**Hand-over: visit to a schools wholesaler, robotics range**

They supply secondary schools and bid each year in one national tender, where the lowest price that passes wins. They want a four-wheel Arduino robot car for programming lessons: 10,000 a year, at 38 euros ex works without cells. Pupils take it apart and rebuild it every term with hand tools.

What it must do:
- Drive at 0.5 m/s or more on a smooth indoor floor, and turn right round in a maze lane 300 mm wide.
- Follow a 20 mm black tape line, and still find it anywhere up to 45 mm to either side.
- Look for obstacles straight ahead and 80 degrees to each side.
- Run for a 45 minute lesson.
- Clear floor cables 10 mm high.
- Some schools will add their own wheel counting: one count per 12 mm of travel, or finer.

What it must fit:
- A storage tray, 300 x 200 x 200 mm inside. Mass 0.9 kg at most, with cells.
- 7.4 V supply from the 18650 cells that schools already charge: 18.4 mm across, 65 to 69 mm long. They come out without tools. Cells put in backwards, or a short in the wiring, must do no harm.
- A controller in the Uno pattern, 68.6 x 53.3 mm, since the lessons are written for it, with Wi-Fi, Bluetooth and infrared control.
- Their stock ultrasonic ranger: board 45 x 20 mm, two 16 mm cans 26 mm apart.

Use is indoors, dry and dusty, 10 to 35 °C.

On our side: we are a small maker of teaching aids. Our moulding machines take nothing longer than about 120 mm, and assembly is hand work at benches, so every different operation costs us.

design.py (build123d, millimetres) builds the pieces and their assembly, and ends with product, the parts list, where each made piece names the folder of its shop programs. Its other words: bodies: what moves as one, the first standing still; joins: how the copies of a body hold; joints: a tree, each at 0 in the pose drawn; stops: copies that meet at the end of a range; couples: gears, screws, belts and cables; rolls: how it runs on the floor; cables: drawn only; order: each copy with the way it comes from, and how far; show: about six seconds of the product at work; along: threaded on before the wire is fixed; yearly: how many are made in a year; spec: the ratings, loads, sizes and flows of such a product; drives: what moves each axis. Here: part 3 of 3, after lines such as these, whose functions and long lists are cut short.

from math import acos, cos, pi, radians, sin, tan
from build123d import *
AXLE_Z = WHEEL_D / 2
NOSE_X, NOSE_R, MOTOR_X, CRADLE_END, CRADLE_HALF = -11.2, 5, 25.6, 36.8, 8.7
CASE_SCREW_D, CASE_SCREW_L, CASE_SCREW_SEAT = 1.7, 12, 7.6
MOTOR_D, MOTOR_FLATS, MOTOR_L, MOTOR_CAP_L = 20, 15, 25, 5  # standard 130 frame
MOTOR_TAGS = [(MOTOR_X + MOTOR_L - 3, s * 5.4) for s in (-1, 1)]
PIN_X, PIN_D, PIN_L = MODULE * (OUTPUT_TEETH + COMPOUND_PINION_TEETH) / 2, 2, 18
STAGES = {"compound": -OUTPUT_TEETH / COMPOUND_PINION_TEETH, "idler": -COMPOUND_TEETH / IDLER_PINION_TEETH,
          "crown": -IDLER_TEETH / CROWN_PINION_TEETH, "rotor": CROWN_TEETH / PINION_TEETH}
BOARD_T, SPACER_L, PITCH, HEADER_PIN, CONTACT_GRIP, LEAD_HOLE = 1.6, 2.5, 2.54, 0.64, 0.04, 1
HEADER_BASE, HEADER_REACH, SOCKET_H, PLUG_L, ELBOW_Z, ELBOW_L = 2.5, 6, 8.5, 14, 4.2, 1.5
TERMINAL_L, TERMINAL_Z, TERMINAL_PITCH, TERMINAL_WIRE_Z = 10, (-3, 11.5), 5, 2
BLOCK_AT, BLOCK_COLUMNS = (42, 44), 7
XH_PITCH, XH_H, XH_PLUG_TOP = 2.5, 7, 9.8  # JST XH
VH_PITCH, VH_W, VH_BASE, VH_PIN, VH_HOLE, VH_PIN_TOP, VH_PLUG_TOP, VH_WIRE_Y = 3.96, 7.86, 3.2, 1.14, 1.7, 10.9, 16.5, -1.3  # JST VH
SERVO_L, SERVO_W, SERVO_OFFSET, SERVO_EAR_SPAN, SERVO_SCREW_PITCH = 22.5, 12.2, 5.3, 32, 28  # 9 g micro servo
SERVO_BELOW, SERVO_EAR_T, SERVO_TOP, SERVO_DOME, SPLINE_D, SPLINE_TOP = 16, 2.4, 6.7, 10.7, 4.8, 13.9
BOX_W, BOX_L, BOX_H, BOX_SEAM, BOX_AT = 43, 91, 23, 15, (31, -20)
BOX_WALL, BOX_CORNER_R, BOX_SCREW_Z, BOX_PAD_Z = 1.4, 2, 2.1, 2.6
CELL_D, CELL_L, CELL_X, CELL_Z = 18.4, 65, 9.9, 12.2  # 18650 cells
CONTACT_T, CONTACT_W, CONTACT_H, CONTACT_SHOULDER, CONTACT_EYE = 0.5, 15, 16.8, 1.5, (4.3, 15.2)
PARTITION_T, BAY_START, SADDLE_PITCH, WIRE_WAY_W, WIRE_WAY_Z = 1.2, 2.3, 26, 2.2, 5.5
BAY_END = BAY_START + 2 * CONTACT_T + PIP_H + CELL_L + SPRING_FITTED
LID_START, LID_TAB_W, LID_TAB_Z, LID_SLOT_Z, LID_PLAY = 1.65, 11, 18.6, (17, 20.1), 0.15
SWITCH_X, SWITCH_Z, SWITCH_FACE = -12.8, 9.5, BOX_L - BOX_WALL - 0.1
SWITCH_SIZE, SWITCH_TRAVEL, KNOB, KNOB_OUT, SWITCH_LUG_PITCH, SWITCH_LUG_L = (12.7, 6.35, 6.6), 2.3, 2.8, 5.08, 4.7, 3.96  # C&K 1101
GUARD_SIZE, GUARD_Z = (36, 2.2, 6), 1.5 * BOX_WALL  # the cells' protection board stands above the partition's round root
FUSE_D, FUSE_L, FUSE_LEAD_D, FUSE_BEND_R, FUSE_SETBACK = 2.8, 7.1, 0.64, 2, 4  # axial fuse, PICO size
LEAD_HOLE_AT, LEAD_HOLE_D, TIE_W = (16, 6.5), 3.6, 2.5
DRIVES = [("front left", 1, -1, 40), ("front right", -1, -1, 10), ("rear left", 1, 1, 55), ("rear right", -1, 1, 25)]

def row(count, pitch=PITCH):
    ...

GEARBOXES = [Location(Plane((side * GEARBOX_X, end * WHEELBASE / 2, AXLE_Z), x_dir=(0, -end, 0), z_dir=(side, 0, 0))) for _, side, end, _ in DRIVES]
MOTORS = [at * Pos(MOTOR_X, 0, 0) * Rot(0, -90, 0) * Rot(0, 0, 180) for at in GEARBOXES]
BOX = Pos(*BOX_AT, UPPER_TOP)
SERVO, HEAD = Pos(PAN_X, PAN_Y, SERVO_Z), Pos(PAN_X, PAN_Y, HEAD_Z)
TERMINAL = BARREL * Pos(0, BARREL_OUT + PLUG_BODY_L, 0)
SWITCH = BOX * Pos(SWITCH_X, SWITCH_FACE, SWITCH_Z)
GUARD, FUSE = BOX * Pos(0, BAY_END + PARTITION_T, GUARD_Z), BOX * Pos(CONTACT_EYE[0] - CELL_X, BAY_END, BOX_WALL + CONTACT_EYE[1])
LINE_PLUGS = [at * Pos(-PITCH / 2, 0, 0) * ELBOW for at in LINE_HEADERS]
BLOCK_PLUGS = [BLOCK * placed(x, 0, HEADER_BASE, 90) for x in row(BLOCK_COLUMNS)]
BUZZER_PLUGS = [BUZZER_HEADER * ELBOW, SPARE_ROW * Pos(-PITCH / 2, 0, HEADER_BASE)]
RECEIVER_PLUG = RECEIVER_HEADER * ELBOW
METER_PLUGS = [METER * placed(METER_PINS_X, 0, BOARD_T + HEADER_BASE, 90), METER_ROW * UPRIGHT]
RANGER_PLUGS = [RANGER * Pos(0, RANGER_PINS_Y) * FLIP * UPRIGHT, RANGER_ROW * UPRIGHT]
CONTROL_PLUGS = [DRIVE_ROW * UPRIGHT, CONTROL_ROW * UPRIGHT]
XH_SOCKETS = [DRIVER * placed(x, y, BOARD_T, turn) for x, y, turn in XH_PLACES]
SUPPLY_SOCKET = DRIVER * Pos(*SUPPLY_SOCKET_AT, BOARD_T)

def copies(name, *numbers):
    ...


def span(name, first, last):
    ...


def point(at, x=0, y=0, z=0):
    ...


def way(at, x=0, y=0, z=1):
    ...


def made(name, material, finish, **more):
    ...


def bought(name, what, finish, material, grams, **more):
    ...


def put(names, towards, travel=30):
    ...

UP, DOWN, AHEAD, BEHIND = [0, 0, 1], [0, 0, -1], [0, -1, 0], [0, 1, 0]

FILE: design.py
YELLOW, BLACK, WHITE, BLUE, BOARD_BLUE = "#fbd000 plastic", "#18181a plastic", "#f2f1ec plastic", "#1f74e0 plastic", "#14568f plastic"
MOTOR, MICRO_SERVO = "brushed DC motor, 130 frame, knurled shaft, 6 V 1.5 W, 5 ohm", "9 g micro servo SG90, 4.8 to 6 V"
RANGER_UNIT, METER_UNIT = "ultrasonic ranger module HC-SR04, 5 V", "three-digit LED voltmeter module, 0 to 30 V"
SWITCH_UNIT, PLUG_UNIT = "slide switch C&K 1101 with side knob, 6 A", "DC barrel plug 5.5 x 2.1 with screw terminal, 5 A"

PIECES = {
    **made("Lower deck", "PETG", "clear"), **made("Upper deck", "PETG", "clear"), **made("Motor holder", "aluminium 6063-T6", "aluminium"),
    **made("Servo plate", "PETG", BLACK), **made("Ranger bracket", "ABS", BLACK),
    **made("Pillar", "brass C360", "brass"), **made("Heat sink", "aluminium 6063-T6", "black anodised aluminium"),
    **made("Gearbox case", "ABS", YELLOW), **made("Gearbox cover", "ABS", YELLOW), **made("Motor strap", "TPU", "clear", flexible=True),
    **made("Motor pinion", "acetal (POM)", WHITE), **made("Crown gear", "acetal (POM)", WHITE), **made("Idler gear", "acetal (POM)", WHITE),
    **made("Compound gear", "acetal (POM)", WHITE), **made("Output shaft", "acetal (POM)", WHITE), **made("Encoder disc", "ABS", BLACK),
    **made("Rim", "ABS", YELLOW), **made("Tyre", "rubber NR", "black rubber"),
    **made("Battery box", "ABS", BLACK, set=True), **made("Battery lid", "ABS", BLACK),
    **made("Bridge contact", "steel DC01", "nickel"), **made("End contact", "steel DC01", "nickel"), **made("Contact spring", "spring steel", "nickel"),
    **made("Line board", "FR4", BOARD_BLUE), **made("Driver board", "FR4", BOARD_BLUE), **made("Controller board", "FR4", BOARD_BLUE),
    **made("Shield board", "FR4", BOARD_BLUE), **made("Buzzer board", "FR4", BOARD_BLUE), **made("Receiver board", "FR4", BLACK),
    **bought("Motor can", MOTOR, "zinc steel", "steel", 10), **bought("Motor end cap", MOTOR, BLACK, "PA6", 1.5),
    **bought("Motor rotor", MOTOR, "steel", "steel", 5.5),
    **bought("Servo case", MICRO_SERVO, "#1650b8 plastic", "PC", 8.5), **bought("Servo output", MICRO_SERVO, WHITE, "acetal", 0.5),
    **bought("Servo horn", "two-armed horn for a 4.8 mm spline", WHITE, "PA6", 0.3),
    **bought("Ranger board", RANGER_UNIT, BOARD_BLUE, "FR4", 4), **bought("Ranger can", RANGER_UNIT, "aluminium", "aluminium", 2),
    **bought("Ranger gauze", RANGER_UNIT, "blackened steel", "steel", 0.1), **bought("Ranger crystal", RANGER_UNIT, "nickel", "steel", 0.5),

    **bought("Voltmeter board", METER_UNIT, BLACK, "FR4", 2.5), **bought("Voltmeter display", METER_UNIT, "#b9b5b0 plastic", "epoxy", 2.5),
    **bought("Switch body", SWITCH_UNIT, "nickel", "steel", 1.6), **bought("Switch knob", SWITCH_UNIT, BLACK, "PA6", 0.1),
    **bought("Barrel plug", PLUG_UNIT, BLACK, "PVC", 4), **bought("Plug terminal", PLUG_UNIT, "#62a860 plastic", "PA6", 2),
    **bought("Bluetooth module", "Bluetooth serial module HC-06, 5 V", "#2a5f86 plastic", "FR4", 3.5),
    **bought("WiFi module", "Wi-Fi module ESP-12E, 3.3 V", "nickel", "FR4", 1.5),
    **bought("Guard transistor", "P-channel MOSFET IRFI9540N, 100 V, 0.12 ohm, insulated TO-220F", BLACK, "epoxy", 2),
    **bought("Serial switch", "two-way DIP switch, 25 mA", BLUE, "PBT", 0.5),
    **bought("Trimmer", "trimmer potentiometer 3362P, 10 k", BLUE, "PBT", 0.5),
    **bought("Reflex sensor", "reflective infrared sensor TCRT5000L", BLACK, "PC", 0.4),
    **bought("Buzzer", "active buzzer 12 x 9.5, 5 V 30 mA", BLACK, "PBT", 1.6),
    **bought("Infrared receiver", "infrared receiver VS1838B, 38 kHz, 5 V", "nickel", "steel", 0.6),
    **bought("Power jack", "DC jack 5.5 x 2.1 for boards, 5 A", BLACK, "PBT", 1.5),
    **bought("Motor socket", "JST XH socket, 2 way, 3 A", WHITE, "PA6", 0.3), **bought("Motor plug", "JST XH plug, 2 way, 3 A", WHITE, "PA6", 0.2),
    **bought("Supply socket", "JST VH socket, 2 way, 10 A", WHITE, "PA6", 0.6), **bought("Supply plug", "JST VH plug, 2 way, 10 A", WHITE, "PA6", 0.8),
    **bought("Protection board", "protection board for two lithium cells in series, 7.4 V 5 A, cell inputs behind 330 ohm", "#1d6b3a plastic", "FR4", 0.8),
    **bought("Fuse", "axial fuse 2.8 x 7.1, 5 A fast", "#3f9a55 plastic", "ceramic", 0.2), **bought("Cable tie", "cable tie 2.5 x 100, trimmed", BLACK, "PA6", 0.1),
    **bought("Line header", "angled pin header 1 x 4, 2.54", BLACK, "PBT", 0.3), **bought("Angled header", "angled pin header 1 x 3, 2.54", BLACK, "PBT", 0.2),
    **bought("Pin block", f"pin header 3 x {BLOCK_COLUMNS}, 2.54", BLACK, "PBT", 1.3),
    **{k: v for word, n in (("Three", 3), ("Four", 4), ("Six", 6), ("Ten", 10))
       for k, v in bought(f"{word} pin row", f"pin header 1 x {n}, 2.54", BLACK, "PBT", round(0.06 * n, 2)).items()},
    **{k: v for word, n in (("Six", 6), ("Eight", 8), ("Ten", 10))
       for k, v in bought(f"{word} stacking row", f"pin header 1 x {n} with two insulators, 2.54", BLACK, "PBT", round(0.09 * n, 2)).items()},
    **{k: v for word, n in (("Four", 4), ("Six", 6), ("Eight", 8), ("Ten", 10))
       for k, v in bought(f"{word} way socket", f"socket strip 1 x {n}, 2.54", BLACK, "PBT", round(0.08 * n, 2)).items()},
    **{k: v for word, n in (("Three", 3), ("Four", 4), ("Six", 6))
       for k, v in bought(f"{word} way plug", f"jumper lead plug 1 x {n}, 2.54", BLACK, "PBT", round(0.12 * n, 2)).items()},
    **bought("Board spacer", "nylon spacer 3.2 x 5 x 2.5", WHITE, "PA6", 0.03), **bought("Ranger spacer", "nylon spacer 1.8 x 3.2 x 2.5", WHITE, "PA6", 0.02),
    "Cell": {"bought": "CELL 18650", "grams": 45},
    **{name: {"bought": size} for name, size in {
        "Gear pin": f"ISO2338 {PIN_D}x{PIN_L}", "Gearbox screw": f"TAPPING {CASE_SCREW_D}x{CASE_SCREW_L}",
        "Pillar screw": "ISO7045 M3x8", "Holder screw": "ISO7045 M3x8", "Motor screw": "ISO7045 M3x30", "Board screw": "ISO7045 M3x12",
        "Plate screw": "ISO7045 M3x12", "Sink screw": "ISO7045 M3x6",
        "Controller screw": "ISO7045 M2.5x12", "Servo screw": "ISO7045 M2x8", "Ranger screw": "ISO7045 M1.6x10", "Box screw": "ISO10642 M3x10",
        "Horn screw": "TAPPING 2x5", "Head screw": "ISO7045 M1.6x6", "Wave washer": "DIN137 M3",
        "Motor nut": "ISO10511 M3", "Board nut": "ISO10511 M3", "Plate nut": "ISO10511 M3", "Box nut": "ISO10511 M3",
        "Controller nut": "ISO10511 M2.5", "Servo nut": "ISO10511 M2",
        "Head nut": "ISO4032 M1.6", "Ranger nut": "ISO4032 M1.6"}.items()},
}

# What is soldered to each board
SOLDERED = {
    **{f"Line board-{n}": [f"Trimmer-{n}", f"Line header-{n}", f"Reflex sensor-{n}"] for n in range(1, 6)},
    "Driver board-1": ["Guard transistor-1", *span("Motor socket", 1, 4), "Supply socket-1", "Three pin row-1", "Six pin row-2"],
    "Controller board-1": ["Ten way socket-1", *span("Eight way socket", 1, 2), "Six way socket-1", "Power jack-1"],
    "Shield board-1": ["Ten pin row-1", "Six pin row-1", "Four pin row-1", "Pin block-1", "Four way socket-1", "WiFi module-1", "Serial switch-1",
                       "Ten stacking row-1", *span("Eight stacking row", 1, 2), "Six stacking row-1"],
    "Buzzer board-1": ["Buzzer-1", "Angled header-1"],
    "Receiver board-1": ["Infrared receiver-1", "Angled header-2"],
}
UNDER_BOARD = [*span("Reflex sensor", 1, 5), *SOLDERED["Shield board-1"][-4:]]
PLUGGED = [
    *zip(span("Three way plug", 1, 17), [*span("Line header", 1, 5), *["Pin block-1"] * BLOCK_COLUMNS, "Angled header-1", "Ten pin row-1", "Angled header-2",
                                         "Voltmeter board-1", "Three pin row-1"]),
    *zip(span("Four way plug", 1, 2), ["Ranger board-1", "Four pin row-1"]), *zip(span("Six way plug", 1, 2), span("Six pin row", 1, 2)),
    *zip(span("Motor plug", 1, 4), span("Motor socket", 1, 4)), *zip(SOLDERED["Shield board-1"][-4:], SOLDERED["Controller board-1"][:4]),
    ("Bluetooth module-1", "Four way socket-1"), ("Barrel plug-1", "Power jack-1"), ("Supply plug-1", "Supply socket-1"),
]

RANGER_PARTS = ["Ranger board-1", *span("Ranger can", 1, 2), *span("Ranger gauze", 1, 2), "Ranger crystal-1"]
BODIES = {"chassis": ["Lower deck-1"], "switch": ["Switch knob-1"],
          "head": ["Servo output-1", "Servo horn-1", "Horn screw-1", "Ranger bracket-1", *span("Head screw", 1, 2), *span("Head nut", 1, 2), *RANGER_PARTS,
                   *span("Ranger spacer", 1, 4), *span("Ranger screw", 1, 4), *span("Ranger nut", 1, 4), "Four way plug-1"]}
JOINS = [*[[part, board, "solder"] for board, parts in SOLDERED.items() for part in parts], *[[plug, socket, "press"] for plug, socket in PLUGGED],
         ["Servo horn-1", "Servo output-1", "press"], ["Switch body-1", "Battery box-1", "glue"],
         ["Contact spring-1", "Bridge contact-1", "solder"], ["Contact spring-2", "End contact-2", "solder"], ["Battery lid-1", "Battery box-1", "snap"],
         ["Protection board-1", "Battery box-1", "glue"], ["Fuse-1", "End contact-1", "solder"],
         *[["Battery box-1", contact, "stake"] for contact in ("Bridge contact-1", *span("End contact", 1, 2))]]
JOINTS = [{"name": "pan", "type": "hinge", "on": "chassis", "moves": "head", "at": point(SERVO, z=SERVO_DOME), "axis": UP, "range": [-90, 90]},
          {"name": "switch", "type": "slide", "on": "chassis", "moves": "switch", "at": point(SWITCH), "axis": [1, 0, 0], "range": [0, SWITCH_TRAVEL],
           "holds_by": ["Switch knob-1", "Switch body-1"]}]
MOTOR_DRIVES = [{"joint": "pan", "by": ["Servo case-1", "Servo output-1"], "rated": 0.05, "peak": 0.157, "speed": 500}]
COUPLES, GEARMOTOR_STEPS, MOUNT_STEPS, WHEEL_STEPS = [], [], [], []

for n, ((name, side, end, _), at) in enumerate(zip(DRIVES, GEARBOXES), 1):
    wheel, out, inward, pair = f"{name} wheel", way(at), way(at, z=-1), (2 * n - 1, 2 * n)
    motor = [f"Motor can-{n}", f"Motor end cap-{n}", f"Motor rotor-{n}"]
    BODIES[wheel] = [f"{piece}-{n}" for piece in ("Output shaft", "Encoder disc", "Rim", "Tyre")]
    JOINTS.append({"name": wheel, "type": "hinge", "on": "chassis", "moves": wheel, "at": point(at), "axis": [1, 0, 0]})
    # The wheel gets 0.11 N m for each ampere above the idle 0.19 A. Rated: 0.33 A, which motor and bridge bear for good. Peak: stalled, at its half of the bridge's limit, 0.9 A
    MOTOR_DRIVES.append({"joint": wheel, "by": motor[::2], "rated": 0.015, "peak": 0.078, "speed": 1200})
    ahead, ahead_copy = wheel, f"Output shaft-{n}"
    for stage, piece, x in (("compound", "Compound gear", PIN_X), ("idler", "Idler gear", 0), ("crown", "Crown gear", PIN_X), ("rotor", "Motor pinion", MOTOR_X)):
        body, is_rotor = f"{name} {stage}", stage == "rotor"
        BODIES[body] = motor[2:] * is_rotor + [f"{piece}-{n}"]
        JOINTS.append({"name": body, "type": "hinge", "on": "chassis", "moves": body, "at": point(at, x), "axis": way(at, side, 0, 0) if is_rotor else [1, 0, 0]})
        COUPLES.append({"follows": body, "drive": ahead, "ratio": STAGES[stage], "between": [f"{piece}-{n}", ahead_copy]})
        ahead, ahead_copy = body, f"{piece}-{n}"
    JOINS += [[f"{a}-{n}", f"{b}-{n}", how] for a, b, how in (
        ("Gear pin", "Gearbox case", "press"), ("Motor pinion", "Motor rotor", "press"), ("Encoder disc", "Output shaft", "press"), ("Rim", "Output shaft", "press"),
        ("Tyre", "Rim", "press"), ("Motor strap", "Gearbox case", "snap"), ("Motor strap", "Gearbox cover", "snap"))]
    GEARMOTOR_STEPS += [
        {"group": f"{name} motor", "steps": [{"put": motor}, put(f"Motor pinion-{n}", way(at, -1, 0, 0), 10)]},
        {"group": f"{name} gearmotor", "steps": [
            {"put": [f"Gearbox case-{n}"]}, *[put(part, out, 40) for part in (f"Gear pin-{n}", f"Crown gear-{n}", f"@{name} motor", f"Idler gear-{n}",
                f"Compound gear-{n}", f"Output shaft-{n}", f"Gearbox cover-{n}")],
            put(copies("Gearbox screw", *pair), out), put(f"Motor strap-{n}", way(at, 1, 0, 0)), put(f"Encoder disc-{n}", inward, 12)]}]
    GEARMOTOR_STEPS += [{"group": f"{name} drive", "steps": [
        {"put": [f"@{name} gearmotor"]}, put(copies("Motor screw", *pair), out, 40), put(f"Motor holder-{n}", inward, 15), put(copies("Motor nut", *pair), inward, 10)]}]
    MOUNT_STEPS += [put(f"@{name} drive", UP, 40), *[put(f"@holder screw {k}", DOWN, 12) for k in pair]]
    WHEEL_STEPS += [{"group": wheel, "steps": [{"put": [f"Rim-{n}"]}, put(f"Tyre-{n}", inward, 35)]}, put(f"@{wheel}", out, 40)]


def fitted(board):
    """A board gets its leaded parts before it goes into the car."""
    above, below = ([part for part in SOLDERED[board] if (part in UNDER_BOARD) == under] for under in (False, True))
    return {"group": board.lower(), "steps": [{"put": [board]}, put(above, UP, 10), *[put(below, DOWN, 10)] * bool(below)]}


def washered(screw, n, washer, tip):
    """A screw gets its washer before it is offered up."""
    return {"group": f"{screw.lower()} {n}", "steps": [{"put": [f"{screw}-{n}"]}, put(f"Wave washer-{washer}", tip, 10)]}


def on_screws(name, board, screws, spacers, heads=UP, tips=DOWN):
    """The screws go through a board first and the spacers onto them, so that none stands loose."""
    return {"group": name, "steps": [{"put": board}, put(screws, heads, 15), put(spacers, tips, 15)]}


def board_screws(first, last):
    return span("Board screw", first, last), span("Board spacer", first, last)


ORDER = [
    *GEARMOTOR_STEPS,
    *[fitted(board) for board in SOLDERED],
    {"group": "driver", "steps": [{"put": ["@driver board-1"]}, put("Heat sink-1", BEHIND), put("Sink screw-1", AHEAD, 10)]},
    {"group": "servo", "steps": [{"put": ["Servo plate-1"]}, put(["Servo case-1", "Servo output-1"], UP), put(span("Servo screw", 1, 2), UP, 15),
                                 put(span("Servo nut", 1, 2), DOWN, 20)]},
    {"group": "bridge contact", "steps": [{"put": ["Bridge contact-1"]}, put("Contact spring-1", BEHIND, 10)]},
    {"group": "minus contact", "steps": [{"put": ["End contact-2"]}, put("Contact spring-2", AHEAD, 10)]},
    {"group": "plus contact", "steps": [{"put": ["End contact-1"]}, put("Fuse-1", BEHIND, 10)]},
    {"group": "battery box", "steps": [{"put": ["Battery box-1"]}, put("Protection board-1", UP), put(["Switch body-1", "Switch knob-1"], UP),
                                       put(["@bridge contact", "@minus contact", "@plus contact"], UP), {"put": ["Cable tie-1"], "in_place": "tied"}]},
    *[washered("Pillar screw", n, n, UP if n <= 5 else DOWN) for n in range(1, 11)],
    *[washered("Holder screw", n, 10 + n, UP) for n in range(1, 9)],
    on_screws("controller", ["@controller board-1"], span("Controller screw", 1, 4), span("Board spacer", 15, 18)),
    on_screws("buzzer", ["@buzzer board-1"], *board_screws(10, 10)), on_screws("receiver", ["@receiver board-1"], *board_screws(11, 12)),
    on_screws("voltmeter", ["Voltmeter board-1", "Voltmeter display-1"], *board_screws(13, 14)),
    on_screws("ranger", RANGER_PARTS, span("Ranger screw", 1, 4), span("Ranger spacer", 1, 4), AHEAD, BEHIND),
    *[step for n, at in enumerate(LINE_PLUGS, 1) for step in (
        {"group": f"plugged line board {n}", "steps": [{"put": [f"@line board-{n}"]}, put(f"Three way plug-{n}", way(at), 10)]},
        on_screws(f"line sensor {n}", [f"@plugged line board {n}"], *board_screws(n, n)))],
    {"group": "upper deck", "steps": [
        {"put": ["Upper deck-1"]}, put("@battery box", UP), put(span("Box screw", 1, 4), UP), put(span("Box nut", 1, 4), DOWN, 10),
        put("@controller", UP), put(span("Controller nut", 1, 4), DOWN, 10),
        put("@shield board-1", UP), put("Bluetooth module-1", UP, 15), put(["Barrel plug-1", "Plug terminal-1"], BEHIND, 15),
        put(["@buzzer", "@receiver", "@voltmeter"], UP, 40), put(span("Board nut", 10, 14), DOWN, 10),
        put("@servo", UP), put(span("Plate screw", 1, 3), UP, 15), put(span("Plate nut", 1, 3), DOWN, 10)]},
    {"group": "head", "steps": [
        {"put": ["Ranger bracket-1"]}, put("Servo horn-1", DOWN, 10), put(span("Head screw", 1, 2), UP, 10), put(span("Head nut", 1, 2), DOWN, 10),
        put("@ranger", AHEAD, 15), put(span("Ranger nut", 1, 4), BEHIND, 10)]},
    {"put": ["Lower deck-1"]},
    put(span("Board screw", 6, 9), DOWN, 15), put(span("Board spacer", 6, 9), UP, 15), put("@driver", UP, 40), put(span("Board nut", 6, 9), UP, 10),
    *MOUNT_STEPS,
    put([f"@line sensor {n}" for n in range(1, 6)], UP, 40), put(span("Board nut", 1, 5), DOWN, 10),
    put([*span("Motor plug", 1, 4), "Supply plug-1", "Three way plug-17", "Six way plug-2"], UP, 15),
    *[step for n in range(1, 6) for step in (put(f"@pillar screw {n}", DOWN, 12), put(f"Pillar-{n}", UP, 40))],
    put("@upper deck", UP, 40), put([f"@pillar screw {n}" for n in range(6, 11)], UP, 12),
    put("@head", UP, 20), put("Horn screw-1", UP, 40),
    put(["Three way plug-13", "Three way plug-15", "Four way plug-1"], BEHIND, 8),
    *[put(plug, UP, 15) for plug in (*span("Three way plug", 6, 12), "Three way plug-14", "Three way plug-16", "Four way plug-2", "Six way plug-1")],
    *WHEEL_STEPS,
    put(span("Cell", 1, 2), UP),
    {"put": ["Battery lid-1"], "turn": {"at": point(BOX, 0, BOX_WALL, LID_SLOT_Z[1]), "axis": [1, 0, 0], "angle": 4}, "path": [[0, 1.5, 0], [0, 1.5, 30]]},
]


# ---------------------------------------------------------------- wiring

JUMPER_D, POWER_D, MOTOR_ARCH_Z = 1.2, 1.5, 42.5
INSULATION = {"black": "#1c1c1e", "brown": "#6e4a36", "red": "#dc2a2e", "orange": "#ee6a22", "yellow": "#ecd024", "green": "#1cae84",
              "blue": "#2a72d4", "violet": "#6c54a0", "grey": "#8a8a90", "white": "#ececea"}


def outlet(at, x=0, y=0, z=0, towards=UP):
    """Where a wire is fast to a part, and the way it leaves."""
    return Vector(point(at, x, y, z)), Vector(way(at, *towards))


def outlets(plug, count, top=PLUG_L, pitch=PITCH):
    return [outlet(plug, x, 0, top - 1) for x in row(count, pitch)]


def headings(start, via, end):
    """A wire leaves each end on an arc, and passes each point on the circle through its neighbours."""
    points = [start[0], *via, end[0]]
    chords = [b - a for a, b in zip(points, points[1:])]
    ways = [start[1], *[(a / a.dot(a) + b / b.dot(b)).normalized() for a, b in zip(chords, chords[1:])], -end[1]]
    if len(via) > 1:
        for k, chord, leaves in ((1, chords[0], ways[0]), (-2, chords[-1], ways[-1])):
            ways[k] = chord * (2 * chord.dot(leaves) / chord.dot(chord)) - leaves
    return ways


def wire(colour, start, via, end, d=JUMPER_D, on_head=0):
    """on_head: how many of its first points turn with the head."""
    via = [Vector(at) for at in via]
    course = zip([start[0], *via, end[0]], headings(start, via, end))
    return {"d": d, "finish": f"{INSULATION[colour]} plastic",
            "through": [["head" if k < on_head else "chassis", [round(v, 2) for v in at], [round(v, 3) for v in heading]] for k, (at, heading) in enumerate(course)]}


def ribbon(colours, starts, via, ends, d=JUMPER_D, on_head=0):
    """Wires side by side, twisted evenly from one plug to the other."""
    via = [Vector(at) for at in via]
    first, last = (((plug[0][0] + plug[-1][0]) / 2, plug[0][1]) for plug in (starts, ends))
    ways = headings(first, via, last)
    across = [starts[-1][0] - starts[0][0]]
    for before, heading in zip(ways, ways[1:]):
        across.append((across[-1] - (before + heading) * (across[-1].dot(heading) / (1 + before.dot(heading)))).normalized())
    twist = across[-1].get_signed_angle(ends[-1][0] - ends[0][0], ways[-1])
    across = [across[k].rotate(Axis((0, 0, 0), ways[k]), twist * k / (len(via) + 1)) for k in range(1, len(via) + 1)]
    return [wire(colour, start, [at + side * offset for at, side in zip(via, across)], end, d, on_head)
            for colour, offset, start, end in zip(colours.split(), row(len(starts), d + 0.1), starts, ends)]


# From each line board up through the nearer front hole, and over to the pin block. These leads and the buzzer's stay behind the ranger's beam
LINE_LEADS = [
    ("yellow green orange", [(-31.6, -72, 35), (-33, -73.5, 41), (-30.5, -68, 50.5), (-35, -54, 56.5), (-37, -43.5, 66.5), (-41, -38.5, 83.5), (-43, -35, 99),
                             (-37, -29, 110), (-27, -17.5, 113.5), (-17, 4, 112.5), (-10, 13.5, 110.5)]),
    ("orange yellow green", [(-17, -72, 33), (-14.5, -71, 41), (-26, -49.5, 55.5), (-30.5, -41.5, 68), (-33, -39.5, 88), (-33.5, -38, 103),
                             (-28, -31.5, 113.5), (-19.5, -19, 117), (-11.5, 3.5, 113.5), (-7, 13, 109)]),
    ("brown black white", [(-5.5, -64, 30.5), (-12.5, -57, 39.5), (-22.5, -44.5, 54), (-27.5, -39.5, 66.5), (-25.5, -37, 86), (-25, -27, 104),
                           (-22, -15, 120), (-14.5, -5.5, 125), (-5, 5.5, 120.5)]),
    ("green blue violet", [(14.5, -65.5, 34.5), (16.5, -58.5, 42.5), (22.5, -50, 54), (27, -46, 66), (26, -42, 80), (19, -35, 99), (10, -24, 116), (7, -6, 125),
                           (2, 6, 118)]),
    ("red orange yellow", [(29.5, -73, 35), (32, -74.5, 41.5), (32.5, -66.5, 51), (32.5, -55.5, 56.5), (33, -46.5, 65.5), (33, -39, 85.5), (29, -22, 102),
                           (25.5, -3, 110), (10, 6, 113), (-1, 7, 108)]),
]
SERVO_LEAD = [(6, -58, 48), (7, -63, 40), (14, -68, 39), (22, -65, 47), (27, -55, 56), (30, -48, 66), (29, -40, 84), (25, -24, 100), (20, -8, 108),
              (10, 2, 111), (-1, 4, 106)]
RECEIVER_LEAD = [(42.5, -49, 72), (45, -36, 76), (45, -27.5, 83.5), (36, -19, 91), (19, -15, 97), (10.5, -10.5, 108), (0, -5.5, 112), (-2.5, 0.5, 107)]
BUZZER_LEAD = [(-33, -46, 76), (-37, -45, 81), (-50, -41.5, 85.5), (-65, -34.5, 91.5), (-72, -31.5, 106), (-66, -28, 127), (-53, -21, 142), (-42, -5, 146),
               (-38, 13, 138), (-39.5, 25.5, 120)]
RANGER_LEAD = [(5.5, -58.5, 105), (5.5, -62, 121), (4.5, -61, 137), (-0.5, 12.5, 148.5), (-5, 31, 129.5)]
CONTROL_LEAD = [(10, -31, 49.5), (18.5, -40, 55), (34, -42, 58.5), (35.5, -39.5, 70), (39, -32.5, 85), (38.5, -16, 97.5), (28, 3.5, 104), (16, 19, 109.5),
                (3, 25.5, 107.5)]
METER_LEAD = [(12, 107.5, 89.5), (18, 104, 90), (26, 100, 84), (31, 96, 74), (32, 92, 62), (33, 82, 53), (22, 47.5, 51), (20, 25, 54)]
DRIVER_LEAD = [(-31.5, 106, 80.5), (-19, 103, 84.5), (-2, 99, 86), (17, 94, 78), (23.5, 93.5, 61.5), (19.5, 82, 53), (-8, 44.5, 52.5), (-13, 4.5, 54.5),
               (-12, -15.5, 54)]
BOX_INNER_LEAD = [(2.7, 83.8, 9.4), (7.3, 82.4, 6.6), (11.7, 82.7, 6), (14.3, 84.7, 6.3)]  # in the box's frame
BOX_PLUS_LEAD = [(46, 78, 71), (46, 84, 80), (40, 79, 91), (25, 76, 93), (10, 78, 92), (-4, 88, 89), (-19, 106, 89), (-37, 108, 82)]
BOX_MINUS_LEAD = [(48, 83, 68), (47, 92, 73), (42, 91, 85), (30, 86, 90), (12, 89, 88), (-16, 95, 86), (-30, 102, 78)]


def motor_leads(k):
    """Each pair arches over to the farther socket of its side; the rear pair passes above the front one."""
    _, side, end, _ = DRIVES[k]
    leads = []
    for colour, (x, y), plug in zip(("red", "black"), MOTOR_TAGS, outlets(XH_SOCKETS[k], 2, XH_PLUG_TOP, XH_PITCH)):
        tag = outlet(MOTORS[k], MOTOR_FLATS / 2 + 1.4, y, MOTOR_X - x, (1, 0, 0))
        lower = tag[0].Z < AXLE_Z
        rise = tag[0] + Vector(-side * 4.6, end * 1.5 * lower, 4.8)
        foot, head = (Vector(at.X, at.Y, MOTOR_ARCH_Z + 1.5 * lower + 2.5 * (end > 0)) for at in (rise, plug[0]))
        arch = [foot + (head - foot) * (1 - cos(radians(a))) / 2 + Vector(0, 0, abs(head - foot) * sin(radians(a)) / 2) for a in [0] * lower + [60, 120, 180]]
        leads.append(wire(colour, tag, [rise, *arch], plug))
    return leads


def box_leads():
    """Plus goes through the fuse, the protection board and the switch; minus and the cells' centre tap go to the board too."""
    def pad(x, lean=0.1):
        return outlet(GUARD, x, 1, GUARD_SIZE[2] - 0.8, (0, lean, 1))

    lug_y, lug_z, (hole_x, hole_z), (eye_x, eye_z) = -SWITCH_SIZE[1] / 2 - 0.8, SWITCH_SIZE[2] / 2 + SWITCH_LUG_L - 1, LEAD_HOLE_AT, CONTACT_EYE
    red, black = ([point(BOX, hole_x + x, BOX_L + y, hole_z) for y in (-BOX_WALL - TIE_W, -1.2, 1.5)] for x in row(2, POWER_D + 0.1))
    return [wire("red", outlet(FUSE, FUSE_SETBACK + FUSE_L + 0.5, FUSE_SETBACK, 0, (1, 0, 0)), [], pad(12)),
            wire("black", outlet(BOX, CELL_X + eye_x, BAY_END, BOX_WALL + eye_z, BEHIND), [], pad(CELL_X + eye_x, 0.9)),
            wire("white", outlet(BOX, 0, BAY_START + CONTACT_T, WIRE_WAY_Z, BEHIND), [], outlet(GUARD, 0, 0, WIRE_WAY_Z - GUARD_Z, AHEAD)),
            wire("red", pad(SWITCH_X), [point(SWITCH, 0, lug_y - 3.8, lug_z - drop) for drop in (6.5, 3.8)], outlet(SWITCH, 0, lug_y, lug_z, AHEAD)),
            wire("red", outlet(SWITCH, SWITCH_LUG_PITCH, lug_y, lug_z - 1.5, (1, -0.15, -0.2)), [*[point(BOX, *at) for at in BOX_INNER_LEAD], *red, *BOX_PLUS_LEAD],
                 terminal(0, 1), POWER_D),
            wire("black", outlet(GUARD, hole_x + (POWER_D + 0.1) / 2, 1, hole_z - GUARD_Z, BEHIND), [*black, *BOX_MINUS_LEAD], terminal(1, -1), POWER_D)]


def terminal(pole, layer):
    return outlet(TERMINAL, row(2, TERMINAL_PITCH)[pole], TERMINAL_L - 1, TERMINAL_WIRE_Z + layer * POWER_D / 2, BEHIND)


# Rails
#   7.4 V (8.4 full), 1.6 A cruising; at most 4.7 A, with both channels at their limit and the 5 V rail at its peak: two 18650 cells in series,
#       through a 5 A fuse, the protection board and the box's switch to the barrel plug's terminal (22 AWG); from there into the controller's jack,
#       and by a second pair to the driver's VH socket. The cells come out to be charged. If they go back reversed, resistors guard the protection
#       board's inputs, a diode the controller, and a transistor the driver
#   5 V, 0.8 A, and 1.2 A as the servo starts: the controller's 2 A step-down converter, through the shield to servo (0.25 A, 0.65 stalled),
#       line boards (0.14), ranger, receiver, buzzer, Bluetooth and processor (0.12), and the 3.3 V rail
#   3.3 V, 0.3 A: the shield's regulator, fed from 5 V, for the Wi-Fi module
#   5 V, 0.1 A: the driver's own regulator, for its current limit and lamp
# Loads and inputs
#   Left motors: bridge B (ENB D6, IN3 D7, IN4 D8); right motors: bridge A (ENA D3, IN1 D12, IN2 D11). 0.25 A cruising each, and 0.9 A stalled.
#       A bridge is four power MOSFETs; the driver chops it at 1.9 A (starting, stalled or reversing). The program pulses the enables
#       at 75% at most, which gives the motors their 6 V. The guard transistor loses 1.7 W with both bridges at their limit, into the heat sink.
#       A 26 AWG pair and an XH plug each; the six control wires run from the shield to the driver
#   Pan servo: D9, its own three-wire lead to the pin block
#   Ranger: trigger D10, echo D2, four wires in a free arch that leaves room to pan
#   Line boards: A0 to A4, and the infrared receiver: A5, three wires each to the pin block
#   Buzzer: D13, high to sound, three wires to the spare row. Voltmeter: three wires to the driver's supply
#   The box's switch cuts the cells off, and is the car's stop; a USB lead feeds the 5 V rail, but not the motors
CABLES = [
    *box_leads(),
    *ribbon("red black", [terminal(0, -1), terminal(1, 1)], DRIVER_LEAD, outlets(SUPPLY_SOCKET * Pos(0, VH_WIRE_Y), 2, VH_PLUG_TOP, VH_PITCH), POWER_D),
    *[lead for k in range(len(DRIVES)) for lead in motor_leads(k)],
    *ribbon("green blue violet grey blue white", outlets(CONTROL_PLUGS[1], 6), CONTROL_LEAD, outlets(CONTROL_PLUGS[0], 6)),
    *[lead for (colours, via), plug, block in zip(LINE_LEADS, LINE_PLUGS, BLOCK_PLUGS) for lead in ribbon(colours, outlets(plug, 3)[::-1], via, outlets(block, 3))],
    *ribbon("brown red orange", [outlet(SERVO, x, SERVO_L / 2 - SERVO_OFFSET, 2.5 - SERVO_BELOW, BEHIND) for x in row(3, JUMPER_D + 0.1)], SERVO_LEAD,
            outlets(BLOCK_PLUGS[5], 3)),
    *ribbon("black red green", outlets(RECEIVER_PLUG, 3)[::-1], RECEIVER_LEAD, outlets(BLOCK_PLUGS[6], 3)),
    *ribbon("blue red grey", outlets(BUZZER_PLUGS[0], 3)[::-1], BUZZER_LEAD, outlets(BUZZER_PLUGS[1], 3)),
    *ribbon("red brown white black", outlets(RANGER_PLUGS[0], 4), RANGER_LEAD, outlets(RANGER_PLUGS[1], 4), on_head=4),
    *ribbon("red black brown", outlets(METER_PLUGS[0], 3), METER_LEAD, outlets(METER_PLUGS[1], 3)),
]

product = {
    "name": "Four-wheel Arduino",
    "yearly": 10000,
    "pieces": PIECES,
    "bodies": BODIES,
    "joins": JOINS,
    "joints": JOINTS,
    "stops": [{"joint": "switch", "at": at, "between": ["Switch knob-1", "Switch body-1"]} for at in (0, SWITCH_TRAVEL)],
    "couples": COUPLES,
    "drives": MOTOR_DRIVES,
    "rolls": {"along": AHEAD, "wheels": [[f"{drive[0]} wheel", f"Tyre-{n}"] for n, drive in enumerate(DRIVES, 1)]},
    "cables": CABLES,
    "order": ORDER,
    "show": [{"move": {"switch": SWITCH_TRAVEL}, "seconds": 0.3}, {"move": {"roll": 220}, "seconds": 1.5}, {"move": {"pan": 80}, "seconds": 0.7},
             {"move": {"pan": -80}, "seconds": 1.1}, {"move": {"pan": 0}, "seconds": 0.6},
             {"move": {"roll": 120}, "seconds": 0.8}, {"move": {"roll": 340, "pan": 30}, "seconds": 1.4}],
    "spec": {"size": [178, 254, 127], "grams": 785, "volts": 7.4},
}
